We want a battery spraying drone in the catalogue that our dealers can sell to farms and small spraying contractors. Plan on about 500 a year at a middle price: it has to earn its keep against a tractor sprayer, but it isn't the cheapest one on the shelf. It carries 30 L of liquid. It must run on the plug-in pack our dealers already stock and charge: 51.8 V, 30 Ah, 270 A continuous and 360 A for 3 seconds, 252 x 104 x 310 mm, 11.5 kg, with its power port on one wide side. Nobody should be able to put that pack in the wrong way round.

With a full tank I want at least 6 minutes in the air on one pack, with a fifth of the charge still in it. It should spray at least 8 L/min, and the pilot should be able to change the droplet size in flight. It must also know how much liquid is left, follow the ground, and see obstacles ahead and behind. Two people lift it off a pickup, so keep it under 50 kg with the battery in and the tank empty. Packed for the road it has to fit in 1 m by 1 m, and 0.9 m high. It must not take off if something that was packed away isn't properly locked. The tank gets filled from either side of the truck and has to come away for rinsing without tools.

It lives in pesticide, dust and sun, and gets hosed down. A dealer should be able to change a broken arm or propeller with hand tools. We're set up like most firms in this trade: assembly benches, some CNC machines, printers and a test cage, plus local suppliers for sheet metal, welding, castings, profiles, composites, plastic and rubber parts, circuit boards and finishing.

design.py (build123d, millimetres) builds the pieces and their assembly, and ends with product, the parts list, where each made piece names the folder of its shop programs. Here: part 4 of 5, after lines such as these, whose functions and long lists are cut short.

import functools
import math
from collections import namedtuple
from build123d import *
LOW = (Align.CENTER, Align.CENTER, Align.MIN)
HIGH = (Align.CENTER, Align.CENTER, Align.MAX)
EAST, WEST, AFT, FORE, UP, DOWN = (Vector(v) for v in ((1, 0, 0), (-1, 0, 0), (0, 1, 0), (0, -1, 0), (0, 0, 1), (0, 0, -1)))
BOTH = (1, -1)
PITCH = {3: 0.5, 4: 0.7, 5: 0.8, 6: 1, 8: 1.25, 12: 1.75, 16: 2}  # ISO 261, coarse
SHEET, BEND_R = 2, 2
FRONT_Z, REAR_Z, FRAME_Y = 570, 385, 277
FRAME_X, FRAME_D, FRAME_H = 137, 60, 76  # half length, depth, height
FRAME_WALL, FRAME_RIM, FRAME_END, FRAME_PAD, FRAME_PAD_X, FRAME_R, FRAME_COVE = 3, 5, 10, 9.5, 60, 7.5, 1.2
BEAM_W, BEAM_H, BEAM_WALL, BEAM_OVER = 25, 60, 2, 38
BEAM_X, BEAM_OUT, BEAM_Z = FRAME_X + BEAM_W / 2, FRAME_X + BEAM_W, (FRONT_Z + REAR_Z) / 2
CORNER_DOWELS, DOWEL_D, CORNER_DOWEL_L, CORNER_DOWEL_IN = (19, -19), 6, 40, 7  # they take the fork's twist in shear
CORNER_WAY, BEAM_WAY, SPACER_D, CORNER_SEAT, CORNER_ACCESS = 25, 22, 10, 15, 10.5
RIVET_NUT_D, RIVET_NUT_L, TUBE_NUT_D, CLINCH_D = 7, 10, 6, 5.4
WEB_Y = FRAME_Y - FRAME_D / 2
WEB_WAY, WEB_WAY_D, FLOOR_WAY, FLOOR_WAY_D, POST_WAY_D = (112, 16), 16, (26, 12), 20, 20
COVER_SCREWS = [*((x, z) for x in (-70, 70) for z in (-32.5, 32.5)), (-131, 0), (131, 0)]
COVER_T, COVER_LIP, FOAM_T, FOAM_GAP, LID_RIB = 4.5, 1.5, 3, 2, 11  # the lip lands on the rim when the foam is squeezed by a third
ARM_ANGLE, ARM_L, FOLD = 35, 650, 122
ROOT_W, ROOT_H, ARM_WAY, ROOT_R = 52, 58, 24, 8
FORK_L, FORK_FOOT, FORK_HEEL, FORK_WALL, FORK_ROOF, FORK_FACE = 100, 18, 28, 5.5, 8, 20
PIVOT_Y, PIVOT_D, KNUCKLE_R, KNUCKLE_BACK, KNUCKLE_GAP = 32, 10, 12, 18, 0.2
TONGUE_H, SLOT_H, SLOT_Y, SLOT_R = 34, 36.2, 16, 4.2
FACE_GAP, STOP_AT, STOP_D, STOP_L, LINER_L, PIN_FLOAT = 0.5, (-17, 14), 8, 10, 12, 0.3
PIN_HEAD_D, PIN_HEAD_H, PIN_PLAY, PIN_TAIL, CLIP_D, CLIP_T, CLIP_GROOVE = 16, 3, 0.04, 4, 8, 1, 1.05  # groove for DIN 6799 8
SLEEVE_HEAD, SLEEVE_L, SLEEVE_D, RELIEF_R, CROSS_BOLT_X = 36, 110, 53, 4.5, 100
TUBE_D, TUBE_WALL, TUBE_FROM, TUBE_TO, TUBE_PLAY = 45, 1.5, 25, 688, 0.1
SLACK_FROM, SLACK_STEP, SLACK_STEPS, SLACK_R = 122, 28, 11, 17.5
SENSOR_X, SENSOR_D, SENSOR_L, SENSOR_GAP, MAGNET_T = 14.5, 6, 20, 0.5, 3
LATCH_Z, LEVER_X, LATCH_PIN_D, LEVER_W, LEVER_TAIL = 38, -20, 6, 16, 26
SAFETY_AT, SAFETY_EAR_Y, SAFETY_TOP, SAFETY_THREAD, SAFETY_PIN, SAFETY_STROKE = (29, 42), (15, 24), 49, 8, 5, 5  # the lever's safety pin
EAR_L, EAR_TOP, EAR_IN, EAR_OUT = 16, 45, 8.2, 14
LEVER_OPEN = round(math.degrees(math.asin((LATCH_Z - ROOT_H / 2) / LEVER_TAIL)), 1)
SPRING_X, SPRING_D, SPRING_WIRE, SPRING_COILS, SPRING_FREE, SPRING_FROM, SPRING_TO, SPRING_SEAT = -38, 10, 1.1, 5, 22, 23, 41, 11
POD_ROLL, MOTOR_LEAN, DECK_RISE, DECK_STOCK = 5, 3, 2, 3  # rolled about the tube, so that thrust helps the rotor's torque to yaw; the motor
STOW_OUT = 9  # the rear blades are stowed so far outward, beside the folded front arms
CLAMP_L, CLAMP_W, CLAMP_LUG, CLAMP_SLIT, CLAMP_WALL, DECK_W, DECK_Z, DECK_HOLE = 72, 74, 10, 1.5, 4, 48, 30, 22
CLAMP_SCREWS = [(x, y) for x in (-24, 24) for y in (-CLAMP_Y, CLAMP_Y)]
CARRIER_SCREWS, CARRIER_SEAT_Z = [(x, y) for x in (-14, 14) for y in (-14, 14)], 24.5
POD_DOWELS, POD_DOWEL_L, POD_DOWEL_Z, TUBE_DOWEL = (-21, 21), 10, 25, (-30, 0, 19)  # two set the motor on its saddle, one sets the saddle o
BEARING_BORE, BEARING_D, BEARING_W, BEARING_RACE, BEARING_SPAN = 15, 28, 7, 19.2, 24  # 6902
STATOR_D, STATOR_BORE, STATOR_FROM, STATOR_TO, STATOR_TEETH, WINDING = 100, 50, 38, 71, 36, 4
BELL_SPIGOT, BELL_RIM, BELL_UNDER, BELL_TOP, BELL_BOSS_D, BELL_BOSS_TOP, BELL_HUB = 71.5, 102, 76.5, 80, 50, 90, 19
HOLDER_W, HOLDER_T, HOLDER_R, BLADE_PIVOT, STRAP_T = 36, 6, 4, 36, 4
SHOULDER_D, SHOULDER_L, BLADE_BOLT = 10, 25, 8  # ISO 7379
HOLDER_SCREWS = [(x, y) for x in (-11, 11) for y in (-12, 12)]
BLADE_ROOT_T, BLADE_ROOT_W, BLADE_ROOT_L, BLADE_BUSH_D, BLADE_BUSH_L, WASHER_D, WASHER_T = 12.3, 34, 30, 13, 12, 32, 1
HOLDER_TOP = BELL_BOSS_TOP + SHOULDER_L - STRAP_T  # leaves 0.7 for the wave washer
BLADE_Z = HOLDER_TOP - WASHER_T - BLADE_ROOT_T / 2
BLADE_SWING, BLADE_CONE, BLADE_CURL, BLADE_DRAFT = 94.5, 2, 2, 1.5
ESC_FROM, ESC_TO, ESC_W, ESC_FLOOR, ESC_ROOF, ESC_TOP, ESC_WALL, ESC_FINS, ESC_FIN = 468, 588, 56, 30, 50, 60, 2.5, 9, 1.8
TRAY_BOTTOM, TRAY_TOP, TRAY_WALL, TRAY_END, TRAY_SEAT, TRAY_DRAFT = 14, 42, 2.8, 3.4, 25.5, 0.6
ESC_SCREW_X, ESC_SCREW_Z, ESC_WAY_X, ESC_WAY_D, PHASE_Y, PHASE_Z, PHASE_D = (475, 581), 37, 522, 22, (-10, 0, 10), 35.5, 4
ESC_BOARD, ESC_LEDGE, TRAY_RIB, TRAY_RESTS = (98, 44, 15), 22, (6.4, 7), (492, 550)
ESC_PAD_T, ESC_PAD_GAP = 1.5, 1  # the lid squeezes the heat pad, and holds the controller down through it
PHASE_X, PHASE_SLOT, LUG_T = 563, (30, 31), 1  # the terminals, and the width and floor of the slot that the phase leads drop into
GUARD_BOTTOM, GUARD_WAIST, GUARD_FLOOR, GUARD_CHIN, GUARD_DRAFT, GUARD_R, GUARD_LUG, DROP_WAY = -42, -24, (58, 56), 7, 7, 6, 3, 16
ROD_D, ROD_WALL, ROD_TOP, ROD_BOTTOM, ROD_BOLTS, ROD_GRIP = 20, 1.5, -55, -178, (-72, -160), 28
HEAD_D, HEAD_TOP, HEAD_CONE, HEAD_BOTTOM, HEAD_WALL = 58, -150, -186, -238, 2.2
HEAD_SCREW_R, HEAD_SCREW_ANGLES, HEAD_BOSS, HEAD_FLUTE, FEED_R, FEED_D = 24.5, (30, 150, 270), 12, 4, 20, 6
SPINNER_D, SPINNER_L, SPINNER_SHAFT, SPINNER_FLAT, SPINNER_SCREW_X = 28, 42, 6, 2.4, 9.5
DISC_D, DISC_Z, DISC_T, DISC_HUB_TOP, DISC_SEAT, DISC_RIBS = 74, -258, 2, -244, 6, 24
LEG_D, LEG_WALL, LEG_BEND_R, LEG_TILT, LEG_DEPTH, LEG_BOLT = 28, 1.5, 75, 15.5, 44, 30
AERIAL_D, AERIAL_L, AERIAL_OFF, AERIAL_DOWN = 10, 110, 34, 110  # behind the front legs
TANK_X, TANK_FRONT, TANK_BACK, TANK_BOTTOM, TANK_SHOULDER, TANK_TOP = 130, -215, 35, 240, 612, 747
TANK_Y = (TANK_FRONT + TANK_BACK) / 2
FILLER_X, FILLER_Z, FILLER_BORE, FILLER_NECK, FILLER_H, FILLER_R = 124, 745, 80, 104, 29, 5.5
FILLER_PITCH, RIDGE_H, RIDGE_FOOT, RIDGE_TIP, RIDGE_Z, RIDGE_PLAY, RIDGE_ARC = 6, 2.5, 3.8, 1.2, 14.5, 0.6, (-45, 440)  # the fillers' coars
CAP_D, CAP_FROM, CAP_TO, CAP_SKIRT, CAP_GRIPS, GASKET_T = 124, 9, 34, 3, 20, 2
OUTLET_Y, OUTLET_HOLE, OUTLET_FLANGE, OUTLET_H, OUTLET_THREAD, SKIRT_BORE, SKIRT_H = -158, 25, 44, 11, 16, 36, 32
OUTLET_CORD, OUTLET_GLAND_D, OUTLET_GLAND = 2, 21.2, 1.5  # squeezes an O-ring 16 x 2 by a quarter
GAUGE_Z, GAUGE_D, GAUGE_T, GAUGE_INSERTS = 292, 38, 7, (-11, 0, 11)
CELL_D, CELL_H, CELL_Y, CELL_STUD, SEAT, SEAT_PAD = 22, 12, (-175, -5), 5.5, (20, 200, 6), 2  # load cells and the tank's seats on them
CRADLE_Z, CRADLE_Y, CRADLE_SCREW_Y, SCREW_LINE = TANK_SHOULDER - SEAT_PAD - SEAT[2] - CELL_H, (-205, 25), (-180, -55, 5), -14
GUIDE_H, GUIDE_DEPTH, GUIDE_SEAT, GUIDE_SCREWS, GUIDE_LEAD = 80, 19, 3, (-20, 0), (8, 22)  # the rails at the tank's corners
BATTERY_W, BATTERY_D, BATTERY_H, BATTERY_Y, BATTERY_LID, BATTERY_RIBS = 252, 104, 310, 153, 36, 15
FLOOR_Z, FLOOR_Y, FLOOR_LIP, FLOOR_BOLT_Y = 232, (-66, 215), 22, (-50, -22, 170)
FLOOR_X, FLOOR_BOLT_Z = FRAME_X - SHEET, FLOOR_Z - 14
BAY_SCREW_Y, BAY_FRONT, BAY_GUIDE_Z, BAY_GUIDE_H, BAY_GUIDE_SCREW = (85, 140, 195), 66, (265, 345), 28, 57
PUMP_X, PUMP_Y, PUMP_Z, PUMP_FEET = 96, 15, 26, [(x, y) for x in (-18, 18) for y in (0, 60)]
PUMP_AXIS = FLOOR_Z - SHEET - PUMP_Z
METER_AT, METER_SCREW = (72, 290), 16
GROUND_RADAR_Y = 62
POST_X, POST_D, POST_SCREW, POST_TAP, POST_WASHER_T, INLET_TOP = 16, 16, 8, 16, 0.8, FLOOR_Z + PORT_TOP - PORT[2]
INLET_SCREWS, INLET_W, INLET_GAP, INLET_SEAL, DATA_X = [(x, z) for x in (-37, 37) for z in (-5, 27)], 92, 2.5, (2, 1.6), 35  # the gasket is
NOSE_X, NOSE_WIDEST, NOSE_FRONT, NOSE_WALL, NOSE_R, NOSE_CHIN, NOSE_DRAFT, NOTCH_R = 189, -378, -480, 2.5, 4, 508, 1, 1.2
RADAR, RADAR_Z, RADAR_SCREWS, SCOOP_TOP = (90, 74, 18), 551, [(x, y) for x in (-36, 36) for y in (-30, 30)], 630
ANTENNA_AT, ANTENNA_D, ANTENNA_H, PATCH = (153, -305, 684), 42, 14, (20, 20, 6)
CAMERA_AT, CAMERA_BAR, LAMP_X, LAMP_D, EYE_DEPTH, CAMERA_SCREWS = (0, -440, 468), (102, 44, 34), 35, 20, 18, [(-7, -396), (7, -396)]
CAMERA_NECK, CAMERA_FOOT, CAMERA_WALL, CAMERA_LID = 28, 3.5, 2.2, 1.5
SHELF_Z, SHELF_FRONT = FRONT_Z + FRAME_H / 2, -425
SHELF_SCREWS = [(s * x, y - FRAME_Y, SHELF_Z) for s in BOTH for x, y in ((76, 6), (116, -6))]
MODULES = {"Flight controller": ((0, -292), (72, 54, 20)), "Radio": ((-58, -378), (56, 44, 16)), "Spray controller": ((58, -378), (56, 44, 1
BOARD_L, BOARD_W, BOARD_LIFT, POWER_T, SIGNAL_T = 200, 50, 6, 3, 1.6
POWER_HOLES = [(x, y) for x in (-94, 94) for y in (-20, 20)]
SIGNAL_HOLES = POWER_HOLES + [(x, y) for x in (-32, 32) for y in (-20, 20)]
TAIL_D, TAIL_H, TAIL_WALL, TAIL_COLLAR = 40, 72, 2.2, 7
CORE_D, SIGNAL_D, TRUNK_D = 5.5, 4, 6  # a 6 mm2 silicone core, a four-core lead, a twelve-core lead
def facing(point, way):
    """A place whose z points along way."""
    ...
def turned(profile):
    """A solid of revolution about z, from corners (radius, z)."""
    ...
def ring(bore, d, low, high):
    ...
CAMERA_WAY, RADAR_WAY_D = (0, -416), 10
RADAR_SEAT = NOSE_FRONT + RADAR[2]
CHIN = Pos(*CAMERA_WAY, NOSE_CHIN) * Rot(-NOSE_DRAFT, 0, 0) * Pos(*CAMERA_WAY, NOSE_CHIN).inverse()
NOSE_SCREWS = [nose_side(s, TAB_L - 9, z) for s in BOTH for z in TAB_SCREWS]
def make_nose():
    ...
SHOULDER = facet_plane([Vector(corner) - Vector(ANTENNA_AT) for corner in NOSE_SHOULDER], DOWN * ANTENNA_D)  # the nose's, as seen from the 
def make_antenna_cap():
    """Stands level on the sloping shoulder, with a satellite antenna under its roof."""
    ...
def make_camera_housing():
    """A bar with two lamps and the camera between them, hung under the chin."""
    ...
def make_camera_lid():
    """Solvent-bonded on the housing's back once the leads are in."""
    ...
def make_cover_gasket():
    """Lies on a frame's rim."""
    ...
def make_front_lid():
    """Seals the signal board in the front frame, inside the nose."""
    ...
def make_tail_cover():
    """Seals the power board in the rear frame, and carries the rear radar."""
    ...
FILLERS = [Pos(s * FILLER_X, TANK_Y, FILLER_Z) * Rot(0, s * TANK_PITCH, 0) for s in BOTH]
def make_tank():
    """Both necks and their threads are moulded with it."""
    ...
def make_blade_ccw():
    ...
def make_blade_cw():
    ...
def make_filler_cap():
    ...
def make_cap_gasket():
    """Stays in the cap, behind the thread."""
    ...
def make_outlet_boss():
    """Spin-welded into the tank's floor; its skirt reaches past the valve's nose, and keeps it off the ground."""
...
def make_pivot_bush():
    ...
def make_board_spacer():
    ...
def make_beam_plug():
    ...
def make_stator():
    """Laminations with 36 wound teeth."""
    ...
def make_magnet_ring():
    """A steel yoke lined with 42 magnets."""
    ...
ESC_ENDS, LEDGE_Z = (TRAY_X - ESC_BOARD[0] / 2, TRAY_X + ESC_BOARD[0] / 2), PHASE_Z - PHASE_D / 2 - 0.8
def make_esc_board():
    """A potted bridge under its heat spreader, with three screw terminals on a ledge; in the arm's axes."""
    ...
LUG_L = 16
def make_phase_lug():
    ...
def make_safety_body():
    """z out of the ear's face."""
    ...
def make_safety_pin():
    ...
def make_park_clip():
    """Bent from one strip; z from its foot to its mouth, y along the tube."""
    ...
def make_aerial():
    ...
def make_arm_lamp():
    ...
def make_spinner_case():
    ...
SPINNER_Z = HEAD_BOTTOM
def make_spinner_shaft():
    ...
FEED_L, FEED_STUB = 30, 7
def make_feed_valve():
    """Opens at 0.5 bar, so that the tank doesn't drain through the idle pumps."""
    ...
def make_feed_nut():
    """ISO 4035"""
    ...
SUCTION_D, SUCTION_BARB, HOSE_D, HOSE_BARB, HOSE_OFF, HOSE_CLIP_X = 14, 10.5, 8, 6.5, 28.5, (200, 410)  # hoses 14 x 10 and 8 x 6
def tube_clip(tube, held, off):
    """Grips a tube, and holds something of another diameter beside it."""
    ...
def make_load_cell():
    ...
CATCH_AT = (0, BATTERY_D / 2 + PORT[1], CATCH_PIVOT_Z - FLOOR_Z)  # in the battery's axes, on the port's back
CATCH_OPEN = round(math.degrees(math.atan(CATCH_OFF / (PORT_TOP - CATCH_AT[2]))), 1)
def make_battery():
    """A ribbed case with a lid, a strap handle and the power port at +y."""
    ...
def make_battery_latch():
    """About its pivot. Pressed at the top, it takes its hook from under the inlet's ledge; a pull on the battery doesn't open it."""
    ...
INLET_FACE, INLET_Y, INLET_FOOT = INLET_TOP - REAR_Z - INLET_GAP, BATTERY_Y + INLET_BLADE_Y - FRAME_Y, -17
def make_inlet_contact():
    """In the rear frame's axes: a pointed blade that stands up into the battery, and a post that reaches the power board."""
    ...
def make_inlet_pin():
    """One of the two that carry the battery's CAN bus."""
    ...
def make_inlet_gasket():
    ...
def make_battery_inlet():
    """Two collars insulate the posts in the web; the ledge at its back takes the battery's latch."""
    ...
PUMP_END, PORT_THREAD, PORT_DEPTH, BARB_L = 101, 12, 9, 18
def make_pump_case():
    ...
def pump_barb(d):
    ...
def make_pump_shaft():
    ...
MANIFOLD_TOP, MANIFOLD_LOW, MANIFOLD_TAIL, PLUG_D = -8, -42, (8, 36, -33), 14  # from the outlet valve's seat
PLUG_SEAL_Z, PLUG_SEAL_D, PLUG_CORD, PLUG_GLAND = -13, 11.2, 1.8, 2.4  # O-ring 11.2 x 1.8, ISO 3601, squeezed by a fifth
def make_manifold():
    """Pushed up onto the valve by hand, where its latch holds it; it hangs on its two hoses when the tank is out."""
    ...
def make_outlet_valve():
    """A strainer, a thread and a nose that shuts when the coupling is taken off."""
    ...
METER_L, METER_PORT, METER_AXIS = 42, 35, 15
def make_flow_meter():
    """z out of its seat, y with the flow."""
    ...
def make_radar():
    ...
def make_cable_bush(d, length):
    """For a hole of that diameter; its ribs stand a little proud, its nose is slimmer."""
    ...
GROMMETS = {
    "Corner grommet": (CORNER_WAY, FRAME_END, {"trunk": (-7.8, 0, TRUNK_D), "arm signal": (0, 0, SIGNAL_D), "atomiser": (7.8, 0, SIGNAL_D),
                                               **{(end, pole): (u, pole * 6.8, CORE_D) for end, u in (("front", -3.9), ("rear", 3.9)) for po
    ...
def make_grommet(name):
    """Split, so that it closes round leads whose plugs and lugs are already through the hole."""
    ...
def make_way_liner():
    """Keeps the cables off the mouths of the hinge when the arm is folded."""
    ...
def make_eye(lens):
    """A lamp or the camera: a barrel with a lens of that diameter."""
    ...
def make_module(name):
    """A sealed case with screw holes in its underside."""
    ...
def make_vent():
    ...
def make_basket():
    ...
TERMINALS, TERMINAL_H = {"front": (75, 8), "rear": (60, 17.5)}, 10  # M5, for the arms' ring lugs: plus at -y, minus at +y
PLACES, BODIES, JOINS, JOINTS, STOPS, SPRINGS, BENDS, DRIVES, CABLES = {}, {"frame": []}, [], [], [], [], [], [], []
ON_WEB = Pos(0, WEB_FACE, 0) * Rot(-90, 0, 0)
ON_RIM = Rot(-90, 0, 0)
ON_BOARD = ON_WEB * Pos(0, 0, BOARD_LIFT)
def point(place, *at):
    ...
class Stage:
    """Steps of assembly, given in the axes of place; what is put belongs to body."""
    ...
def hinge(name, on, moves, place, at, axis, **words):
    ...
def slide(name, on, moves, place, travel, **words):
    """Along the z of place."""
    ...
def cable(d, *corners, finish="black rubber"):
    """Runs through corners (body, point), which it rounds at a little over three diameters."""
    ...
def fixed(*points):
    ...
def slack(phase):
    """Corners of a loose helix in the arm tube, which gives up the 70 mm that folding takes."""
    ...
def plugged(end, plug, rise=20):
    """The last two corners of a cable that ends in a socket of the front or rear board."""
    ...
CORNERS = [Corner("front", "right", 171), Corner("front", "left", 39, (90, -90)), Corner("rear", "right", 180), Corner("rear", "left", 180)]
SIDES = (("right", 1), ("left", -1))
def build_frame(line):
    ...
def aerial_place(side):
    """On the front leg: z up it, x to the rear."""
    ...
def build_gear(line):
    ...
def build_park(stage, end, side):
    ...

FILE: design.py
def build_bay(line):
    for side, s in SIDES:
        group = Stage()
        seat = group.put("Tank seat", Pos(s * BEAM_X, TANK_Y, TANK_SHOULDER - SEAT_PAD - SEAT[2] / 2))
        group.put("Seat pad", Pos(s * BEAM_X, TANK_Y, TANK_SHOULDER - SEAT_PAD), join=(seat, "glue"))
        group.put("Load cell", *(Pos(s * BEAM_X, y, CRADLE_Z) for y in CELL_Y), way=DOWN)
        group.put(f"Cradle {side}", way=DOWN)
        group.put("Lock nut M5", *(facing((s * BEAM_X, y, CRADLE_Z - SHEET), DOWN) for y in CELL_Y), travel=15)
        build_park(group, "front", side)
        line.take(f"{side} cradle", group, EAST * s, 60)
        line.put("Panel screw", *(facing((s * (BEAM_OUT + SHEET), y, z), EAST * s) for y, z in CRADLE_SCREWS))
        line.put("Tank guide", *(Pos(s * FRAME_X, y, on_beam(y)) * Rot(0, 0, -90 * s) for y in (TANK_FRONT, TANK_BACK)), way=WEST * s)
        line.put("Rail screw", *(facing((s * (FRAME_X - GUIDE_SEAT), y, z), WEST * s) for y, z in RAIL_SCREWS))
        line.put("Bay side", Plane.YZ.offset(s * (FLOOR_X + SHEET / 2) - SHEET / 2).location, way=WEST * s)
        line.put("Panel screw", *(facing((s * FLOOR_X, y, z), WEST * s) for y, z in BAY_SCREWS))
        for z in BAY_GUIDE_Z:
            line.put("Battery guide", Pos(s * FLOOR_X, BATTERY_Y, z) * Rot(0, 0, 90 - 90 * s), way=WEST * s)
        line.put("Guide screw", *(facing((s * FRAME_X, y, z), EAST * s) for y, z in BAY_GUIDE_SCREWS))
        build_park(line, "rear", side)
        line.put("Flow meter", Plane((s * FRAME_X, *METER_AT), x_dir=AFT * s, z_dir=EAST * s).location)
        line.put("Unit screw", *(facing((s * FLOOR_X, y, z), WEST * s) for y, z in METER_SCREWS))
    line.put("Bay mouth", travel=80)
    line.put("Rail screw", *(facing((s * (FRAME_X - GUIDE_SEAT), y, z), WEST * s) for s in BOTH for y, z in MOUTH_SCREWS))
    floor = Stage()
    floor.put("Bay floor")
    under = Pos(0, GROUND_RADAR_Y, FLOOR_Z - SHEET) * Rot(180, 0, 0)
    floor.put("Radar", under)
    floor.bolt("Ground radar screw", "Lock nut M3", *(under * Pos(x, y, RADAR[2]) for x, y in RADAR_SCREWS), grip=RADAR[2] + SHEET)
    line.take("floor", floor, DOWN, 80)
    line.bolt("Floor bolt", "Lock nut M5", *(facing((s * FRAME_X, y, FLOOR_BOLT_Z), EAST * s) for s in BOTH for y in FLOOR_BOLT_Y), grip=2 * SHEET)
    for side, s in SIDES:
        group, pump = Stage(place=Pos(s * PUMP_X, PUMP_Y, FLOOR_Z - SHEET) * Rot(0, 180, 0)), f"{side} pump"
        DRIVES.append({"joint": pump, "by": [group.put("Pump"), group.put("Pump shaft", body=pump)], "rated": 0.15, "peak": 0.25, "speed": 18000})
        group.as_one()
        for barb, k in (("Suction barb", s), ("Delivery barb", -s)):  # each pump's head is turned so that it draws from the middle
            group.put(barb, facing((k * PUMP_Z, 0, PUMP_Z), EAST * k), travel=15)
        line.take(pump, group, DOWN, 60)
        hinge(pump, "frame", pump, group.place, (0, 0, PUMP_Z), AFT)
    line.put("Pump screw", *(Pos(x, y, FLOOR_Z) for x, y in PUMP_SCREWS))


def grommet_place(name, s=0):
    """z points to the side that it is pushed in from."""
    mouth, lid = s * (FRAME_X - FRAME_END), FRAME_Y + FRAME_D / 2
    return Plane(*{
        "Corner grommet": ((mouth, FRAME_Y, REAR_Z), AFT, WEST * s), "Trunk grommet": ((mouth, -FRAME_Y, FRONT_Z), UP, WEST * s),
        "Floor grommet": ((s * FLOOR_WAY[0], FRAME_Y + FLOOR_WAY[1], REAR_Z - FRAME_H / 2), AFT, DOWN), "Web grommet": ((s * WEB_WAY[0], -WEB_Y, FRONT_Z - WEB_WAY[1]), UP, AFT),
        "Tail grommet": ((0, lid + TAIL_D - TAIL_COLLAR, REAR_Z), UP, FORE), "Lid grommet": ((0, -lid - LID_RIB, FRONT_Z), EAST, FORE),
    }[name]).location


def build_boards(line):
    for name, frame in (("Corner grommet", "End frame-1"), ("Floor grommet", "End frame-1"), ("Trunk grommet", "Front frame-1"), ("Web grommet", "Front frame-1")):
        line.put(name, *(grommet_place(name, s) for s in BOTH), travel=15, join=(frame, "press"))
    line.put("Inlet gasket", REAR_PLACE * Plane.XZ.offset(FRAME_D / 2).location, travel=25)
    line.put("Battery inlet", REAR_PLACE, way=FORE, travel=25)
    for name, at in (("Inlet contact", (POST_X, 0, 0)), ("Inlet pin", (DATA_X, INLET_Y, INLET_FACE))):
        line.put(name, *(REAR_PLACE * Pos(s * at[0], *at[1:]) for s in BOTH), way=FORE, travel=25)
        line.as_one()
    line.put("Inlet screw", *(REAR_PLACE * facing((x, WEB_FACE, z), AFT) for x, z in INLET_SCREWS), travel=70)
    for name, place, holes, top in (("Power board", REAR_PLACE, POWER_HOLES, POWER_T), ("Signal board", FRONT_PLACE, SIGNAL_HOLES, SIGNAL_T)):
        line.put("Board spacer", *(place * ON_WEB * Pos(x, y) for x, y in holes), travel=70)
        line.put(name, place * ON_BOARD, travel=70)
        line.put("Board screw", *(place * ON_BOARD * Pos(x, y, top) for x, y in holes), travel=70)
    line.put("Post washer", *(REAR_PLACE * ON_BOARD * Pos(s * POST_X, 0, POWER_T) for s in BOTH), travel=70)  # conical, drawn pressed flat
    line.put("Post screw", *(REAR_PLACE * ON_BOARD * Pos(s * POST_X, 0, POWER_T + POST_WASHER_T) for s in BOTH), travel=70)
    rim = FRONT_PLACE * Pos(0, FRAME_D / 2, 0)
    line.put("Cover gasket", rim * ON_RIM, way=FORE)
    lid = line.put("Front lid", rim, way=FORE)
    line.put("Tail screw", *(rim * facing((x, COVER_T, z), AFT) for x, z in COVER_SCREWS))
    line.put("Lid grommet", grommet_place("Lid grommet"), join=(lid, "press"))
    shelf = Stage()
    sheet = shelf.put("Shelf")
    shelf.put("Clinch nut", *(place * facing((0, 0, -NOSE_WALL - SHEET), DOWN) for place in NOSE_SCREWS), travel=15, join=(sheet, "press"))
    for name, (at, _) in MODULES.items():
        shelf.put(name, Pos(*at, SHELF_Z + SHEET))
        shelf.put("Unit screw", *(facing((x, y, SHELF_Z), DOWN) for x, y in module_screws(name)))
    line.take("shelf", shelf, UP, 60)
    line.put("Shelf screw", *(Pos(Vector(p) + UP * SHEET) for p in SHELF_SCREWS))

def build_motor(c):
    motor, bell = Stage(c.arm, c.motor), Stage(c.rotor, c.motor * Rot(0, 0, c.spin))
    carrier = motor.put("Motor carrier")
    for z in BEARING_Z[::-1]:
        motor.put("Bearing outer ring", Pos(0, 0, z), way=DOWN, travel=50, join=(carrier, "press"))
        motor.put("Bearing inner ring", Pos(0, 0, z), way=DOWN, travel=50, body=c.rotor)
        motor.as_one()
        if z > DECK_Z:
            motor.put("Outer spacer", Pos(0, 0, DECK_Z + BEARING_W), way=DOWN, travel=50)
            motor.put("Inner spacer", Pos(0, 0, DECK_Z + BEARING_W), way=DOWN, travel=50, body=c.rotor)
    stator = motor.put("Stator", join=(carrier, "glue"))
    spider = c.bell = bell.put("Motor bell")
    shaft = bell.put("Motor shaft", travel=70, join=(spider, "press"))
    magnets = bell.put("Magnet ring", way=DOWN, travel=50, join=(spider, "glue"))
    motor.take(f"{c.name} bell", bell, UP, 60)
    motor.put("Shaft washer", facing((0, 0, DECK_Z), DOWN), body=c.rotor)
    motor.put("Shaft screw", facing((0, 0, DECK_Z - 3), DOWN), body=c.rotor, join=(shaft, "glue"))
    seat = Stage(c.arm, c.pod)
    saddle = seat.put("Motor saddle")
    seat.put("Pod dowel", *(ON_DECK * Pos(x, 0, POD_DOWEL_Z) for x in POD_DOWELS), Pos(TUBE_DOWEL), join=(saddle, "press"))
    motor.take(f"{c.name} saddle", seat, DOWN, 40)
    motor.put("Carrier screw", *(facing((x, y, CARRIER_SEAT_Z), DOWN) for x, y in CARRIER_SCREWS), join=(carrier, "glue"))
    hinge(c.rotor, c.arm, c.rotor, c.motor, (0, 0, BLADE_Z), UP * c.hand)
    DRIVES.append({"joint": c.rotor, "by": [stator, magnets], "rated": 10, "peak": 14.6, "speed": 19800})  # 0.127 N m/A at 79 A and at the controller's 115 A; 5 kW at 3300 rpm
    return motor


def build_atomiser(c):
    head, disc = Stage(c.arm, c.rod * Rot(0, 0, 90 + 90 * c.hand)), f"{c.side} disc"
    head.put("Atomiser plate", Pos(0, 0, HEAD_BOTTOM - SHEET))
    case, shaft = head.put("Atomiser motor", Pos(0, 0, SPINNER_Z)), head.put("Atomiser shaft", Pos(0, 0, SPINNER_Z), body=disc)
    DRIVES.append({"joint": disc, "by": [case, shaft], "rated": 0.09, "peak": 0.14, "speed": 72000})  # 12000 rpm up to 3 L/min, 7500 at 5 L/min
    head.as_one()
    head.put("Spinner screw", *(facing((s * SPINNER_SCREW_X, 0, HEAD_BOTTOM - SHEET), DOWN) for s in BOTH))
    head.put("Feed valve", Pos(0, FEED_R, HEAD_BOTTOM))
    head.put("Feed nut", facing((0, FEED_R, HEAD_BOTTOM - SHEET), DOWN), travel=15)
    head.put("Atomiser housing", travel=50)
    head.put("Atomiser screw", *(facing((x, y, HEAD_BOTTOM - SHEET), DOWN) for x, y in HEAD_SCREWS))
    head.put("Atomiser disc", way=DOWN, body=disc, join=(shaft, "press"))
    head.put("Disc screw", facing((0, 0, DISC_Z), DOWN), body=disc, join=(shaft, "glue"))
    hinge(disc, c.arm, disc, c.rod, (0, 0, DISC_Z), DOWN)
    return head


def build_arm(line, c):
    arm, h = Stage(c.arm, c.place), c.hand
    sleeve = arm.put(f"Sleeve {c.kind}")
    arm.put("Pivot bush", *(facing((0, h * PIVOT_Y, s * TONGUE_H / 2), UP * s) for s in BOTH), join=(sleeve, "press"))
    arm.put("Way liner", facing((0, 0, 0), WEST), join=(sleeve, "press"))
    arm.put("Arm sensor", Pos(SENSOR_X, 0, LATCH_Z), join=(sleeve, "glue"))  # it sees the lever's magnet only when the arm is home and the hook is down
    tube = arm.put(f"Arm tube {c.kind}", Rot(h * POD_ROLL, 0, 0), way=EAST, travel=80, join=(sleeve, "glue"))
    arm.bolt("Tube bolt", "Lock nut M5", facing((CROSS_BOLT_X, -h * ROOT_W / 2, 0), FORE * h), grip=ROOT_W)
    for x in HOSE_CLIP_X if c.end == "rear" else ():
        arm.put("Hose clip", Plane((x, 0, 0), x_dir=FORE * h, z_dir=EAST).location, travel=TUBE_TO - x + 10, join=(tube, "clamp"))
    arm.place = c.tube
    arm.put("Tube nut", *(Pos(x, 0, TUBE_D / 2 - 0.25) for x in ESC_SCREW_X), join=(tube, "crimp"))
    arm.put("Tube bush", Pos(ESC_WAY_X, 0, TUBE_D / 2), join=(tube, "press"))
    tray = arm.put("Controller cradle")
    arm.put("Cradle screw", *(Pos(x, 0, TRAY_SEAT) for x in ESC_SCREW_X))
    controller = arm.put("Motor controller")
    arm.take(f"{c.name} motor", build_motor(c), UP, 40)
    arm.put("Phase lug", *(Pos(PHASE_X, y, LEDGE_Z) for y in PHASE_Y))
    arm.put("Phase screw", *(Pos(PHASE_X, y, LEDGE_Z + LUG_T) for y in PHASE_Y))
    arm.put("Phase grommet", Plane.YZ.offset(ESC_TO).location, way=UP, join=(tray, "press"))
    arm.put("Heat pad", Pos(TRAY_X - ESC_LEDGE / 2, 0, ESC_ROOF - ESC_PAD_GAP), join=(controller, "glue"))
    arm.put("Controller lid")
    arm.put("Lid screw", *(facing(hole.at, -hole.along) for hole in ESC_HOLES))
    arm.place = c.pod
    clamp = arm.put("Motor clamp", way=DOWN, join=(tube, "clamp"))
    if c.end == "rear":
        arm.put("Drop bush", facing((0, 0, -TUBE_D / 2 - CLAMP_WALL), DOWN), join=(clamp, "press"))
    arm.put("Clamp screw", *(facing((x, y, -LUG_Z), DOWN) for x, y in CLAMP_SCREWS))
    arm.put(*(("Rod guard", ROLLED.inverse() if h > 0 else ROLLED * Rot(0, 0, 180)) if c.end == "rear" else ("Motor guard",)), way=DOWN)
    arm.put("Guard screw", *(facing((x, y, GUARD_SEAT), DOWN) for x, y in GUARD_SCREWS))
    arm.put("Arm lamp", facing((TUBE_TO - ARM_L, 0, 0), EAST), join=(tube, "glue"))
    if c.end == "rear":
        arm.place = c.rod
        arm.put("Spray rod", way=DOWN)
        arm.take(f"{c.side} atomiser", build_atomiser(c), DOWN, 40)
        arm.bolt("Rod bolt", "Lock nut M4", *(facing((ROD_GRIP / 2, 0, z), EAST) for z in ROD_BOLTS), grip=ROD_GRIP)
    root, lever = Stage(place=c.place), f"{c.name} lever"
    root.take(c.arm, arm, EAST, 40)
    pin = root.put("Pivot pin", Pos(0, h * PIVOT_Y, ROOT_H / 2), travel=70)
    root.put("Pivot clip", Pos(0, h * PIVOT_Y, -ROOT_H / 2 - PIN_FLOAT - CLIP_T), way=WEST, travel=15, join=(pin, "snap"))
    spring = root.put("Lever spring", Pos(SPRING_X, 0, SPRING_FROM))
    handle = Stage(lever, c.place)
    hook = handle.put("Lock lever")
    handle.put("Sensor magnet", Pos(SENSOR_X, 0, LATCH_Z + SENSOR_GAP), way=DOWN, join=(hook, "glue"))  # south pole toward the sensor
    root.take(lever, handle, UP, 40)
    root.put("Latch pin", facing((LEVER_X, h * EAR_OUT, LATCH_Z), FORE * h), join=(c.fork, "press"))
    seat, safety = facing((SAFETY_AT[0], h * SAFETY_EAR_Y[1], SAFETY_AT[1]), AFT * h), f"{c.name} safety"
    plunger = [root.put("Safety body", seat, body=c.arm, travel=25), root.put("Safety pin", seat, body=safety, travel=25)]
    root.as_one()
    line.steps += root.steps
    behind = next(other for other in CORNERS if other.name == f"rear {c.side}")
    slide(safety, c.arm, safety, c.place * seat, SAFETY_STROKE, holds_by=plunger)
    hinge(lever, "frame", lever, c.place, (LEVER_X, 0, LATCH_Z), FORE, range=[0, LEVER_OPEN], after={safety: SAFETY_STROKE})
    hinge(c.arm, "frame", c.arm, c.place, (0, h * PIVOT_Y, 0), UP * h, range=[0, FOLD], holds_by=[hook, sleeve], after={**stowed(behind), **stowed(c), safety: SAFETY_STROKE, lever: LEVER_OPEN})
    STOPS.extend([*({"joint": safety, "at": at, "between": plunger} for at in (0, SAFETY_STROKE)), *({"joint": lever, "at": at, "between": [hook, c.fork]} for at in (0, LEVER_OPEN)),
                  {"joint": c.arm, "at": 0, "between": [sleeve, c.stop]}, {"joint": c.arm, "at": FOLD, "between": [sleeve, c.fork]}])
    BENDS.append([c.clip, tube])
    SPRINGS.append({"copy": spring, "from": ["frame", point(c.place, SPRING_X, 0, SPRING_FROM)], "to": [lever, point(c.place, SPRING_X, 0, SPRING_TO)]})


def stowed(c):
    """The joint values that lay both blades inward along the arm."""
    return {c.rotor: c.hand * (90 - c.spin) + STOW_OUT * (c.end == "rear"), **{f"{c.name} blade {k + 1}": fold - c.blades[k] for k, fold in enumerate((90, -90))}}


def build_propeller(line, c):
    hub = Stage(c.rotor, c.motor * Rot(0, 0, c.spin))
    holder = hub.put("Blade holder")
    pivots = [Rot(0, 0, 180 * k) * Pos(BLADE_PIVOT, 0, BLADE_Z) for k in range(2)]
    for k, (pivot, fold) in enumerate(zip(pivots, c.blades)):
        name = f"{c.name} blade {k + 1}"
        hub.put("Blade spring", pivot * Pos(0, 0, BELL_BOSS_TOP + HOLDER_T - BLADE_Z))  # sets the friction; drawn flat
        washer = hub.put("Blade washer", pivot * Pos(0, 0, -BLADE_ROOT_T / 2 - WASHER_T))
        group = Stage(name, hub.place * pivot * Rot(0, 0, fold))
        blade = group.put("Blade CCW" if c.hand > 0 else "Blade CW")
        group.put("Blade bush", join=(blade, "press"))  # and trapped between the washers
        hub.take(name, group, UP, 60)
        hub.put("Blade washer", pivot * Pos(0, 0, BLADE_ROOT_T / 2))
        ends = [-BLADE_SWING - fold, BLADE_SWING - fold]
        other = {f"{c.name} blade {2 - k}": -c.blades[1 - k]} if fold else {}
        hinge(name, c.rotor, name, hub.place * pivot, (0, 0, 0), UP, range=ends, holds_by=[washer, blade], after=other)
        STOPS.extend({"joint": name, "at": at, "between": [blade, holder]} for at in ends)
    hub.put("Blade strap", Pos(0, 0, HOLDER_TOP))
    hub.put("Blade bolt", *(Pos(s * BLADE_PIVOT, 0, HOLDER_TOP + STRAP_T) for s in BOTH), travel=50)
    hub.put("Bolt washer", *(facing((s * BLADE_PIVOT, 0, BELL_BOSS_TOP), DOWN) for s in BOTH), travel=15)
    hub.put("Lock nut M8", *(facing((s * BLADE_PIVOT, 0, BELL_BOSS_TOP - 1.6), DOWN) for s in BOTH), travel=15)  # tight on the shoulder
    seat = Stage(c.rotor, hub.place)
    seat.take(f"{c.name} propeller", hub, UP, 40)
    seat.put("Holder screw", *(Pos(x, y, HOLDER_TOP + STRAP_T) for x, y in HOLDER_SCREWS), join=(c.bell, "glue"))
    line.steps += seat.steps


def build_covers(line):
    nose, front = Stage(), Plane((0, RADAR_SEAT, RADAR_Z), x_dir=EAST, z_dir=FORE).location
    shell = nose.put("Nose")
    (x, y, z), fall = ANTENNA_AT, math.degrees(math.atan2(SHOULDER.z_dir.Y, SHOULDER.z_dir.X))
    for side, s in SIDES:
        group = Stage()
        cap = group.put("Antenna cap", Pos(s * x, y, z) * Rot(0, 0, (1 - s) * (90 - fall)), join=(shell, "glue"))
        group.put("Antenna", Pos(s * x, y, z + ANTENNA_H - 2), way=DOWN, join=(cap, "glue"))
        nose.take(f"{side} antenna", group, UP, 30)
    nose.put("Radar", front)
    nose.put("Radar screw", *(front * Pos(x, y, RADAR[2]) for x, y in RADAR_SCREWS))
    camera = Stage(place=CHIN * Plane(CAMERA_AT, x_dir=EAST, z_dir=FORE).location)
    housing = camera.put("Camera housing", camera.place.inverse() * CHIN)
    camera.put("Camera", join=(housing, "glue"))
    camera.put("Head lamp", *(Pos(s * LAMP_X, 0, 0) for s in BOTH), join=(housing, "glue"))
    camera.put("Camera lid", Pos(0, 0, -CAMERA_BAR[2] - CAMERA_LID), way=DOWN, join=(housing, "glue"))
    nose.take("camera", camera, DOWN, 40)
    nose.bolt("Camera bolt", "Lock nut M4", *(CHIN * facing((x, y, NOSE_CHIN - CAMERA_FOOT), DOWN) for x, y in CAMERA_SCREWS), grip=CAMERA_FOOT + NOSE_WALL)
    line.take("nose", nose, FORE, 200)
    line.put("Nose screw", *NOSE_SCREWS)
    tail = Stage(place=REAR_PLACE * Pos(0, FRAME_D / 2, 0))
    cover = tail.put("Tail cover")
    tail.put("Tail grommet", tail.place.inverse() * grommet_place("Tail grommet"), join=(cover, "press"))
    back = Plane((0, TAIL_D, 0), x_dir=WEST, z_dir=AFT).location
    tail.put("Radar", back)
    tail.put("Radar screw", *(back * Pos(x, y, RADAR[2]) for x, y in RADAR_SCREWS))
    line.put("Cover gasket", tail.place * ON_RIM)
    line.take("tail", tail, AFT, 40)
    line.put("Tail screw", *(tail.place * facing((x, COVER_T, z), AFT) for x, z in COVER_SCREWS), travel=60)


OUTLET_SEAT, UNCOUPLE = Pos(0, OUTLET_Y, TANK_BOTTOM - OUTLET_H), 25


def build_loads(line):
    tank = Stage("tank")
    shell = tank.put("Tank")
    tank.put("Outlet boss", Pos(0, OUTLET_Y, TANK_BOTTOM), way=DOWN, join=(shell, "weld"))  # boss and pad are spin-welded
    front = Plane((0, TANK_FRONT, GAUGE_Z), x_dir=EAST, z_dir=FORE).location
    pad = tank.put("Gauge pad", front, join=(shell, "weld"))
    tank.put("Gauge insert", *(front * Pos(x, 0, GAUGE_T) for x in GAUGE_INSERTS), join=(pad, "press"))
    tank.put("Outlet seal", OUTLET_SEAT * Pos(0, 0, OUTLET_GLAND / 2), way=DOWN)
    tank.put("Outlet valve", OUTLET_SEAT, way=DOWN, travel=60)
    grip = [tank.put("Plug seal", OUTLET_SEAT * Pos(0, 0, PLUG_SEAL_Z), way=DOWN), tank.put("Manifold", OUTLET_SEAT, way=DOWN, travel=60, body="coupling")]
    BENDS.append(grip)
    for (side, _), place in zip(SIDES, FILLERS):
        tank.put("Filler basket", place * Pos(0, 0, FILLER_H), travel=70)
        cap, filler = Stage("tank", place), Stage("tank", place)
        cap.put("Filler cap")
        cap.put("Cap gasket", Pos(0, 0, FILLER_H), way=DOWN)
        cap.put("Cap vent", Pos(0, 0, CAP_TO))
        filler.take(f"{side} cap", cap, UP, 30, lead=FILLER_PITCH, at=point(place, 0, 0, 0))
        tank.steps += filler.steps
    lift = TANK_SHOULDER - TANK_BOTTOM + 50
    line.take("tank", tank, UP, lift + 120)
    slide("tank", "frame", "tank", Pos(0, TANK_Y, TANK_BOTTOM), lift, comes_out=True, holds_by="hand", after={"coupling": UNCOUPLE})
    slide("coupling", "tank", "coupling", OUTLET_SEAT * Rot(180, 0, 0), UNCOUPLE, comes_out=True, holds_by=grip)  # and by the latch inside the socket
    bay = Pos(0, BATTERY_Y, FLOOR_Z)
    battery, latch = line.put("Battery", bay, travel=lift + 160, body="battery"), line.put("Battery latch", bay * Pos(CATCH_AT), body="battery latch")
    line.as_one()
    hinge("battery latch", "battery", "battery latch", bay, CATCH_AT, EAST, range=[0, CATCH_OPEN], holds_by=[latch, battery])
    slide("battery", "frame", "battery", bay, lift, comes_out=True, holds_by="hand", after={"battery latch": CATCH_OPEN})
    STOPS.extend([{"joint": "tank", "at": 0, "between": [shell, "Seat pad-1"]}, {"joint": "battery", "at": 0, "between": [battery, "Bay floor-1"]},
                  *({"joint": "battery latch", "at": at, "between": [latch, battery]} for at in (0, CATCH_OPEN))])


def sealed(name, s, lead, *heights):
    """Corners of a lead on the line of its hole in a grommet, at heights along the grommet's z."""
    u, v, _ = GROMMETS[name][2][lead]
    return fixed(*(point(grommet_place(name, s), u, v, z) for z in heights))


def along_beam(x, up):
    """Corners from the rear corner to the front one, so far over the beam's middle."""
    return fixed((x, 238, REAR_Z + up), (x, 190, on_beam(190, up + 4)), (x, -190, on_beam(-190, up + 4)), (x, -238, FRONT_Z + up))


def lay_arm(c):
    s, y, z, rear = c.sx, c.sy * FRAME_Y, c.z, c.end == "rear"
    turn = 3.1 * CORE_D + FRAME_END  # past the corner grommet, where a core bends into the beam

    def inside(hinge_at, bolt_at, phase):
        """Through the fork and the sleeve, past the cross bolt, and round the slack."""
        return [*c.along("frame", (-FORK_L, *hinge_at), (-55, *hinge_at), (-LINER_L, *hinge_at)), *c.along(c.arm, (LINER_L, *hinge_at), (45, *hinge_at), (CROSS_BOLT_X - 6, *bolt_at), *slack(phase))]

    for pole in BOTH:
        x, up = TERMINALS[c.end]
        lug = [point(REAR_PLACE * ON_BOARD, s * (x + out), -pole * up, POWER_T + TERMINAL_H) for out in (0, 22)]
        lead = (c.end, -s * pole)
        feed = sealed("Corner grommet", s, lead, 10, -16) if rear else [*sealed("Corner grommet", s, lead, 10, -turn), *along_beam(s * (FRAME_X - FRAME_END + turn), 6.5 * pole), *fixed((s * 153, y + 6.3, z + 6 * pole))]
        cable(CORE_D, *fixed(*lug), *feed, *inside((0, 5 * pole), (0, 6 * pole), 90 * pole)[not rear:],
              *c.rolled((475, 3 * pole, 0), (ESC_WAY_X - 2, 3 * pole, 0), (ESC_WAY_X - 2, 3 * pole, ESC_UNDER)), finish="red rubber" if pole > 0 else "black rubber")
    start = [*plugged("rear", f"arm signal {c.side}", 30)[::-1], *sealed("Corner grommet", s, "arm signal", 18, -16)] if rear else [*plugged("front", f"arm signal {c.side}", 22)[::-1], *sealed("Trunk grommet", s, "arm signal", 14, -14)]
    cable(SIGNAL_D, *start, *inside((5, 0), (10, -6), 0), *c.rolled((475, 0, -8), (ESC_WAY_X + 4.5, 0, -8), (ESC_WAY_X + 4.5, 0, ESC_UNDER)))
    cable(2, *c.along(c.arm, (SENSOR_X, 0, LATCH_Z - SENSOR_L), (SENSOR_X, 0, 9.5), (45, 0, 9.5), (CROSS_BOLT_X, 6, 6), (SLACK_FROM + 20, 0, 0)), *c.rolled((450, 0, 5), (ESC_WAY_X - 7, 0, 6), (ESC_WAY_X - 7, 0, ESC_UNDER)))
    for k in PHASE_Y:
        cable(PHASE_D, *c.rolled((PHASE_X + LUG_L, k, PHASE_Z), (ARM_L - 47, k, PHASE_Z)), (c.arm, point(c.motor, -41, c.hand * k, STATOR_FROM - WINDING)))
    cable(3, *c.rolled((ESC_WAY_X + 5, 5, ESC_UNDER), (ESC_WAY_X + 5, 5, 5), (ARM_L - 60, 12, 5), (TUBE_TO - 10, 12, 5)))
    if rear:
        cable(SIGNAL_D, *plugged("rear", f"atomiser {c.side}", 34)[::-1], *sealed("Corner grommet", s, "atomiser", 18, -16), *inside((-5, 0), (-10, 6), 180),
              *c.rolled((465, -12, 6), (ESC_SCREW_X[1], -12, 5), (ARM_L - 30, 0, 5), (ARM_L, 0, 5), (ARM_L, 0, -34)), *c.along(c.arm, (ARM_L, 4.6, -60), (ARM_L, 4.6, SPINNER_Z + SPINNER_L)))


def lay_hoses(c):
    s, out, z, (x, reach, low) = c.sx, c.sx * (FRAME_X + METER_AXIS), PUMP_AXIS, MANIFOLD_TAIL
    port, (meter_y, meter_z) = PUMP_Z + BARB_L, METER_AT
    cable(SUCTION_D, *(("coupling", point(OUTLET_SEAT, s * x, reach + more, low)) for more in (0, 6)), *fixed((s * x, PUMP_Y, z), (s * (PUMP_X - port), PUMP_Y, z)), finish="clear")
    cable(HOSE_D, *fixed((s * (PUMP_X + port), PUMP_Y, z), (s * (PUMP_X + port + 37), PUMP_Y, z), (out, meter_y, z + 14), (out, meter_y, meter_z - METER_PORT)), finish="white rubber")
    cable(HOSE_D, *fixed((out, meter_y, meter_z + METER_PORT), (out, meter_y, 352), (s * 200, 230, 338)), *c.along("frame", (-40, PIVOT_Y + 8, -46)),
          *c.along(c.arm, (50, 14, -46), (135, -HOSE_OFF - 3, -20), (178, -HOSE_OFF, 0), (560, -HOSE_OFF, 0), (600, -HOSE_OFF, -54), (ARM_L, -27, -60), (ARM_L, -26, -105), (ARM_L, -FEED_R, -140),
                   (ARM_L, -FEED_R, HEAD_BOTTOM + FEED_L)), finish="white rubber")


def lay_side(side, s):
    def up_through_floor(lead, *corners):
        cable(GROMMETS["Floor grommet"][2][lead][2], *fixed(*corners), *sealed("Floor grommet", s, lead, 32, -20), *plugged("rear", f"{lead} {side}", 28))

    turn = 3.1 * TRUNK_D + FRAME_END
    x = s * (FRAME_X - FRAME_END + turn)
    cable(TRUNK_D, *plugged("rear", f"trunk {side}", 30)[::-1], *sealed("Corner grommet", s, "trunk", 14, -turn), *along_beam(x, 0), *sealed("Trunk grommet", s, "trunk", -turn, 10), *plugged("front", f"trunk {side}", 32))
    z, out = PUMP_AXIS, s * (FRAME_X + METER_AXIS)
    up_through_floor("pump", (s * (PUMP_X + 22), PUMP_Y + 84, z), (s * 143, PUMP_Y + 84, z), (s * 143, 140, 242), (s * 143, 240, 242))
    up_through_floor("flow meter", (out, METER_AT[0] + 14, METER_AT[1]), (out, 236, METER_AT[1]))
    low, foot = FLOOR_Z - SHEET - RADAR[2] / 2, REAR_Z + INLET_FOOT
    up_through_floor("bus", *([(FLOOR_WAY[0], 230, foot), (FLOOR_WAY[0], 230, foot - 56)] if s > 0 else [(0, GROUND_RADAR_Y + RADAR[1] / 2, low), (0, 230, low)]))
    z = CRADLE_Z + 5
    for k, start in enumerate(([(s * BEAM_X, CELL_Y[0] - CELL_D / 2, z)], [(s * BEAM_X, CELL_Y[1] - CELL_D / 2, z), (s * BEAM_X, -50, z), (s * 165, -100, z), (s * 165, -200, z)])):
        off = 19 - 6 * k  # behind the web
        cable(3, *fixed(*start, (s * BEAM_X, off - WEB_Y, z), (s * WEB_WAY[0], off - WEB_Y, z)), *sealed("Web grommet", s, k, off, -31), *plugged("front", f"load cells {side}"))
    x, y, z = ANTENNA_AT
    (_, fc_y), (fc_l, _, _) = MODULES["Flight controller"]
    cable(3, *fixed((s * x, y, z + ANTENNA_H - 2 - PATCH[2]), (s * x, y, 640), (s * 60, fc_y, SHELF_Z + 14), (s * fc_l / 2, fc_y, SHELF_Z + 14)))
    (x, y), (length, _, height) = MODULES["Radio"]
    x, top = x + s * (length / 2 - 8), SHELF_Z + SHEET + height
    cable(3, *fixed(*(point(aerial_place(s), AERIAL_OFF, 0, up) for up in (12, 30)), (s * 92, SHELF_WAY[1], 500), (s * 92, SHELF_WAY[1], top + 16), (x, y, top + 16), (x, y, top)))
    cable(2.5, *fixed((s * LAMP_X, CAMERA_AT[1] + EYE_DEPTH, CAMERA_AT[2]), (s * LAMP_X, -413, CAMERA_AT[2]), (s * 3, -414, CAMERA_AT[2]), (s * 3, CAMERA_WAY[1], 545)), *through_lid(("lamp", s), "lamps", 30))


def through_lid(lead, plug, ahead):
    """The last corners of a lead that comes through the front lid to the signal board."""
    return [*sealed("Lid grommet", 0, lead, ahead, -LID_RIB - 9), *plugged("front", plug, 16)]


def lay_cables():
    for c in CORNERS:
        lay_arm(c)
        if c.end == "rear":
            lay_hoses(c)
    for side, s in SIDES:
        lay_side(side, s)
    for name, ((x, y), (_, width, _)) in MODULES.items():
        d, edge = GROMMETS["Lid grommet"][2][name][2], y + math.copysign(width / 2, SHELF_WAY[1] - y)
        cable(d, *fixed((x, edge, SHELF_Z + 12), (x, SHELF_WAY[1] - 4, SHELF_Z + 12), *[(x, SHELF_WAY[1] - 2, SHELF_Z - 18)] * bool(x)), *through_lid(name, name, 20))
    cable(4, *fixed((0, RADAR_SEAT, RADAR_Z), (0, RADAR_SEAT + 30, RADAR_Z)), *through_lid("front radar", "front radar", 30))
    cable(3, *fixed((0, CAMERA_AT[1] + EYE_DEPTH, CAMERA_AT[2]), (0, -412.5, CAMERA_AT[2]), (0, CAMERA_WAY[1] + 3, 542)), *through_lid("camera", "camera", 30))
    cable(SIGNAL_D, *sealed("Tail grommet", 0, "rear radar", -TAIL_COLLAR, 18), *plugged("rear", "rear radar"))


def copies(piece, shape):
    return [place * shape for place in PLACES[piece]]


def made(folder, material, finish, **words):
    return {"folder": folder, "material": material, "finish": finish, **words}


def unit(name, material, finish, grams, *threads, **words):
    return {"bought": name, "material": material, "finish": finish, "grams": grams, "threads": list(threads), **words}


def thread(d, start, way, length, male=False, pitch=None):
    return {"male": male, "d": d, "pitch": pitch or PITCH[d], "from": list(start), "to": list(Vector(start) + way * length)}


def standard(name, finish="stainless steel"):
    return {"bought": name, "finish": finish}


def grommet(name, grams):
    d, _, leads = GROMMETS[name]
    return unit(f"split sealing grommet for a {d} mm hole, leads {', '.join(f'{size:g}' for *_, size in leads.values())}", "rubber EPDM", "black rubber", grams)


def module(name, sold_as, grams):
    (cx, cy), _ = MODULES[name]
    return unit(sold_as, "aluminium", "dark grey paint", grams, *(thread(3, (x - cx, y - cy, 0), UP, 7) for x, y in module_screws(name)))


ALLOY, PROFILE_ALLOY, SHEET_ALLOY, STRONG_ALLOY = "aluminium 6061-T6", "aluminium 6063-T6", "aluminium 5052-H32", "aluminium 7075-T6"
CAST_ALLOY, NYLON = "aluminium A356", "PA6-GF30"
BLACK, SHELL, NATURAL = "#18181a anodised", "#7b717f", "#e4e2de plastic"
MOTOR = "frameless outrunner motor 100 x 33, 36 slots and 42 poles, 75 rpm/V, 52 V 6000 W peak"
PUMP = "diaphragm pump 5 L/min, 3.5 bar, with brushless motor 52 V 60 W and its controller"
INLET = "battery socket with two blades for 270 A and 360 A for 3 s, two data pins on a lead, and a ledge for the latch"
BATTERY = "plug-in lithium battery 14S 51.8 V 30 Ah, 270 A and 360 A for 3 s, with protection board, thermistor, CAN gauge, switch, contacts that float 1.5 mm, and sprung latch"
BLADE = "folding propeller blade 43 x 14 inch, carbon-filled nylon, from a balanced pair"
PLUNGER = "sprung indexing plunger M8, pin 5 mm"
COUPLING = "latching dry-break coupling: plug M16 with strainer, and socket with two 10.5 mm hose tails"
SPINNER = "sealed brushless motor 28 x 42, 52 V 140 W, 12000 rpm, with its controller"

if __name__ == "__main__":
    line = Stage()
    build_frame(line)
    build_gear(line)
    build_bay(line)
    build_boards(line)
    for corner in CORNERS:
        build_arm(line, corner)
    build_covers(line)
    build_loads(line)
    for corner in CORNERS:
        build_propeller(line, corner)
    lay_cables()

    assembly = Compound(children=[
        *copies("End frame", make_end_frame()),  # End frame
        *copies("Front frame", make_front_frame()),  # Front frame
        *copies("Beam right", make_beam_right()),  # Beam right
        *copies("Beam left", make_beam_left()),  # Beam left
        *copies("Corner spacer", make_corner_spacer()),  # Corner spacer
        *copies("Cradle right", make_cradle_right()),  # Cradle right
        *copies("Cradle left", make_cradle_left()),  # Cradle left
        *copies("Bay side", make_bay_side()),  # Bay side
        *copies("Bay floor", make_bay_floor()),  # Bay floor
        *copies("Shelf", make_shelf()),  # Shelf
        *copies("Tank guide", make_tank_guide()),  # Tank guide
        *copies("Battery guide", make_battery_guide()),  # Battery guide
        *copies("Bay mouth", make_bay_mouth()),  # Bay mouth
        *copies("Front post", make_front_post()),  # Front post
        *copies("Rear post", make_rear_post()),  # Rear post
        *copies("Leg socket", make_leg_socket()),  # Leg socket
        *copies("Leg hoop right", make_hoop_right()),  # Leg hoop right
        *copies("Leg hoop left", make_hoop_left()),  # Leg hoop left
        *copies("Skid pad", make_skid_pad()),  # Skid pad
        *copies("Front brace", make_front_brace()),  # Front brace
        *copies("Rear brace", make_rear_brace()),  # Rear brace
        *copies("Brace knee right", make_knee_right()),  # Brace knee right
        *copies("Brace knee left", make_knee_left()),  # Brace knee left
        *copies("Knee cap", make_knee_cap()),  # Knee cap
        *copies("Nose", make_nose()),  # Nose
        *copies("Tail cover", make_tail_cover()),  # Tail cover
        *copies("Front lid", make_front_lid()),  # Front lid
        *copies("Cover gasket", make_cover_gasket()),  # Cover gasket
        *copies("Inlet gasket", make_inlet_gasket()),  # Inlet gasket
        *copies("Phase grommet", make_phase_grommet()),  # Phase grommet
        *copies("Antenna cap", make_antenna_cap()),  # Antenna cap
        *copies("Controller cradle", make_esc_cradle()),  # Controller cradle
        *copies("Camera housing", make_camera_housing()),  # Camera housing
        *copies("Camera lid", make_camera_lid()),  # Camera lid
        *copies("Power board", make_power_board()),  # Power board
        *copies("Signal board", make_signal_board()),  # Signal board
        *copies("Tank", make_tank()),  # Tank
        *copies("Filler cap", make_filler_cap()),  # Filler cap
        *copies("Cap gasket", make_cap_gasket()),  # Cap gasket
        *copies("Outlet boss", make_outlet_boss()),  # Outlet boss
        *copies("Gauge pad", make_gauge_pad()),  # Gauge pad
        *copies("Fork A", make_fork_a()),  # Fork A
        *copies("Fork B", make_fork_b()),  # Fork B
        *copies("Sleeve A", make_sleeve_a()),  # Sleeve A
        *copies("Sleeve B", make_sleeve_b()),  # Sleeve B
        *copies("Arm tube A", make_arm_tube_a()),  # Arm tube A
        *copies("Arm tube B", make_arm_tube_b()),  # Arm tube B
        *copies("Tank seat", make_tank_seat()),  # Tank seat
        *copies("Seat pad", make_seat_pad()),  # Seat pad

        *copies("Lock lever", make_lock_lever()),  # Lock lever
        *copies("Pivot pin", make_pivot_pin()),  # Pivot pin
        *copies("Lever spring", make_lever_spring()),  # Lever spring
        *copies("Motor saddle", make_motor_saddle()),  # Motor saddle
        *copies("Motor clamp", make_motor_clamp()),  # Motor clamp
        *copies("Controller lid", make_esc_housing()),  # Controller lid
        *copies("Motor carrier", make_motor_carrier()),  # Motor carrier
        *copies("Motor bell", make_motor_bell()),  # Motor bell
        *copies("Blade holder", make_blade_holder()),  # Blade holder
        *copies("Blade strap", make_blade_strap()),  # Blade strap
        *copies("Outer spacer", make_outer_spacer()),  # Outer spacer
        *copies("Inner spacer", make_inner_spacer()),  # Inner spacer
        *copies("Motor shaft", make_motor_shaft()),  # Motor shaft
        *copies("Motor guard", make_motor_guard()),  # Motor guard
        *copies("Rod guard", make_rod_guard()),  # Rod guard
        *copies("Atomiser housing", make_atomiser_housing()),  # Atomiser housing
        *copies("Atomiser disc", make_atomiser_disc()),  # Atomiser disc
        *copies("Spray rod", make_spray_rod()),  # Spray rod
        *copies("Atomiser plate", make_atomiser_plate()),  # Atomiser plate
        *copies("Stator", make_stator()),  # Stator
        *copies("Magnet ring", make_magnet_ring()),  # Magnet ring
        *copies("Blade CCW", make_blade_ccw()),  # Blade CCW
        *copies("Blade CW", make_blade_cw()),  # Blade CW
        *copies("Bearing outer ring", ring(BEARING_RACE + 0.4, BEARING_D, 0, BEARING_W)),  # Bearing outer ring
        *copies("Bearing inner ring", ring(BEARING_BORE, BEARING_RACE, 0, BEARING_W)),  # Bearing inner ring
        *copies("Motor controller", make_esc_board()),  # Motor controller
        *copies("Arm lamp", make_arm_lamp()),  # Arm lamp
        *copies("Heat pad", Box(ESC_BOARD[0] - ESC_LEDGE, ESC_BOARD[1], ESC_PAD_T, align=LOW)),  # Heat pad
        *copies("Phase lug", make_phase_lug()),  # Phase lug
        *copies("Safety body", make_safety_body()),  # Safety body
        *copies("Safety pin", make_safety_pin()),  # Safety pin
        *copies("Park clip", make_park_clip()),  # Park clip
        *copies("Aerial", make_aerial()),  # Aerial
        *copies("Aerial clip", tube_clip(LEG_D, AERIAL_D, AERIAL_OFF)),  # Aerial clip
        *copies("Arm sensor", turned([(0, -SENSOR_L), (SENSOR_D / 2, -SENSOR_L), (SENSOR_D / 2, 0), (0, 0)])),  # Arm sensor
        *copies("Sensor magnet", Cylinder(SENSOR_D / 2, MAGNET_T, align=LOW)),  # Sensor magnet
        *copies("Pivot bush", make_pivot_bush()),  # Pivot bush
        *copies("Blade bush", ring(SHOULDER_D + 0.03, BLADE_BUSH_D, -BLADE_BUSH_L / 2, BLADE_BUSH_L / 2)),  # Blade bush
        *copies("Blade washer", ring(SHOULDER_D + 0.2, WASHER_D, 0, WASHER_T)),  # Blade washer
        *copies("Blade spring", ring(10.5, 20, 0, 0.5)),  # Blade spring
        *copies("Bolt washer", ring(8.4, 16, 0, 1.6)),  # Bolt washer
        *copies("Shaft washer", ring(6.4, 17, 0, 3)),  # Shaft washer
        *copies("Atomiser motor", make_spinner_case()),  # Atomiser motor
        *copies("Atomiser shaft", make_spinner_shaft()),  # Atomiser shaft
        *copies("Feed valve", make_feed_valve()),  # Feed valve
        *copies("Feed nut", make_feed_nut()),  # Feed nut
        *copies("Outlet seal", Torus((OUTLET_THREAD + OUTLET_CORD) / 2, OUTLET_CORD / 2)),  # Outlet seal
        *copies("Plug seal", Torus((PLUG_SEAL_D + PLUG_CORD) / 2, PLUG_CORD / 2)),  # Plug seal
        *copies("Way liner", make_way_liner()),  # Way liner
        *copies("Stop screw", make_stop_screw()),  # Stop screw
        *copies("Clinch nut", make_clinch_nut()),  # Clinch nut
        *copies("Tube nut", ring(4, TUBE_NUT_D, -RIVET_NUT_L, 0)),  # Tube nut
        *copies("Post washer", ring(8.4, 13, 0, POST_WASHER_T)),  # Post washer
        *copies("Hose clip", tube_clip(TUBE_D, HOSE_D + 0.6, HOSE_OFF)),  # Hose clip
        *copies("Pump", make_pump_case()),  # Pump
        *copies("Pump shaft", make_pump_shaft()),  # Pump shaft
        *copies("Suction barb", pump_barb(SUCTION_BARB)),  # Suction barb
        *copies("Delivery barb", pump_barb(HOSE_BARB)),  # Delivery barb
        *copies("Manifold", make_manifold()),  # Manifold
        *copies("Outlet valve", make_outlet_valve()),  # Outlet valve
        *copies("Flow meter", make_flow_meter()),  # Flow meter
        *copies("Filler basket", make_basket()),  # Filler basket
        *copies("Cap vent", make_vent()),  # Cap vent
        *copies("Load cell", make_load_cell()),  # Load cell
        *copies("Battery", make_battery()),  # Battery
        *copies("Battery latch", make_battery_latch()),  # Battery latch
        *copies("Battery inlet", make_battery_inlet()),  # Battery inlet
        *copies("Inlet contact", make_inlet_contact()),  # Inlet contact
        *copies("Inlet pin", make_inlet_pin()),  # Inlet pin
        *copies("Drop bush", make_cable_bush(DROP_WAY, CLAMP_WALL + TUBE_WALL + 2.5)),  # Drop bush
        *copies("Beam bush", make_cable_bush(BEAM_WAY, BEAM_WALL)),  # Beam bush
        *copies("Tube bush", make_cable_bush(ESC_WAY_D, 7)),  # Tube bush
        *copies("Corner grommet", make_grommet("Corner grommet")),  # Corner grommet
        *copies("Trunk grommet", make_grommet("Trunk grommet")),  # Trunk grommet
        *copies("Floor grommet", make_grommet("Floor grommet")),  # Floor grommet
        *copies("Web grommet", make_grommet("Web grommet")),  # Web grommet
        *copies("Tail grommet", make_grommet("Tail grommet")),  # Tail grommet
        *copies("Lid grommet", make_grommet("Lid grommet")),  # Lid grommet
        *copies("Radar", make_radar()),  # Radar
        *copies("Antenna", Box(*PATCH, align=HIGH)),  # Antenna
        *copies("Camera", make_eye(10)),  # Camera
        *copies("Head lamp", make_eye(LAMP_D - 2)),  # Head lamp
        *copies("Flight controller", make_module("Flight controller")),  # Flight controller
        *copies("Radio", make_module("Radio")),  # Radio
        *copies("Spray controller", make_module("Spray controller")),  # Spray controller
        *copies("Beam plug", make_beam_plug()),  # Beam plug
        *copies("Rivet nut", ring(5, RIVET_NUT_D, -RIVET_NUT_L, 0)),  # Rivet nut
        *copies("Board spacer", make_board_spacer()),  # Board spacer
        *copies("Gauge insert", ring(3, 4, -4, 0)),  # Gauge insert
        *copies("Latch pin", dowel(2 * EAR_OUT)),  # Latch pin
        *copies("Corner dowel", dowel(CORNER_DOWEL_L)),  # Corner dowel
        *copies("Pod dowel", dowel(POD_DOWEL_L)),  # Pod dowel
        *copies("Pivot clip", make_e_clip()),  # Pivot clip
        *copies("Corner bolt", cap_screw(6, 50)),  # Corner bolt
        *copies("Socket screw", cap_screw(6, 20)),  # Socket screw
        *copies("Leg bolt", button_screw(5, 45)),  # Leg bolt
        *copies("Brace screw", tapping_screw(3.5, 9.5)),  # Brace screw
        *copies("Knee screw", tapping_screw(4.2, 19)),  # Knee screw
        *copies("Panel screw", button_screw(5, 10)),  # Panel screw
        *copies("Rail screw", button_screw(5, 12)),  # Rail screw
        *copies("Park screw", button_screw(6, 12)),  # Park screw
        *copies("Phase screw", button_screw(4, 6)),  # Phase screw
        *copies("Guide screw", tapping_screw(3.5, 13)),  # Guide screw
        *copies("Unit screw", button_screw(3, 8)),  # Unit screw
        *copies("Pump screw", button_screw(4, 8)),  # Pump screw
        *copies("Ground radar screw", button_screw(3, 25)),  # Ground radar screw
        *copies("Floor bolt", button_screw(5, 12)),  # Floor bolt
        *copies("Inlet screw", button_screw(5, 12)),  # Inlet screw
        *copies("Board screw", button_screw(3, 6)),  # Board screw
        *copies("Post screw", cap_screw(POST_SCREW, 16)),  # Post screw
        *copies("Shelf screw", button_screw(6, 12)),  # Shelf screw
        *copies("Shaft screw", button_screw(6, 12)),  # Shaft screw
        *copies("Carrier screw", cap_screw(4, 12)),  # Carrier screw
        *copies("Spinner screw", button_screw(3, 6)),  # Spinner screw
        *copies("Atomiser screw", tapping_screw(2.9, 9.5)),  # Atomiser screw
        *copies("Disc screw", button_screw(3, 8)),  # Disc screw
        *copies("Tube bolt", button_screw(5, 60)),  # Tube bolt
        *copies("Cradle screw", button_screw(4, 12)),  # Cradle screw
        *copies("Lid screw", tapping_screw(2.9, 9.5)),  # Lid screw
        *copies("Clamp screw", cap_screw(5, 20)),  # Clamp screw
        *copies("Guard screw", cap_screw(4, 12)),  # Guard screw
        *copies("Rod bolt", button_screw(4, 35)),  # Rod bolt
        *copies("Blade bolt", make_shoulder_screw()),  # Blade bolt
        *copies("Holder screw", cap_screw(4, 35)),  # Holder screw
        *copies("Radar screw", tapping_screw(2.9, 25)),  # Radar screw
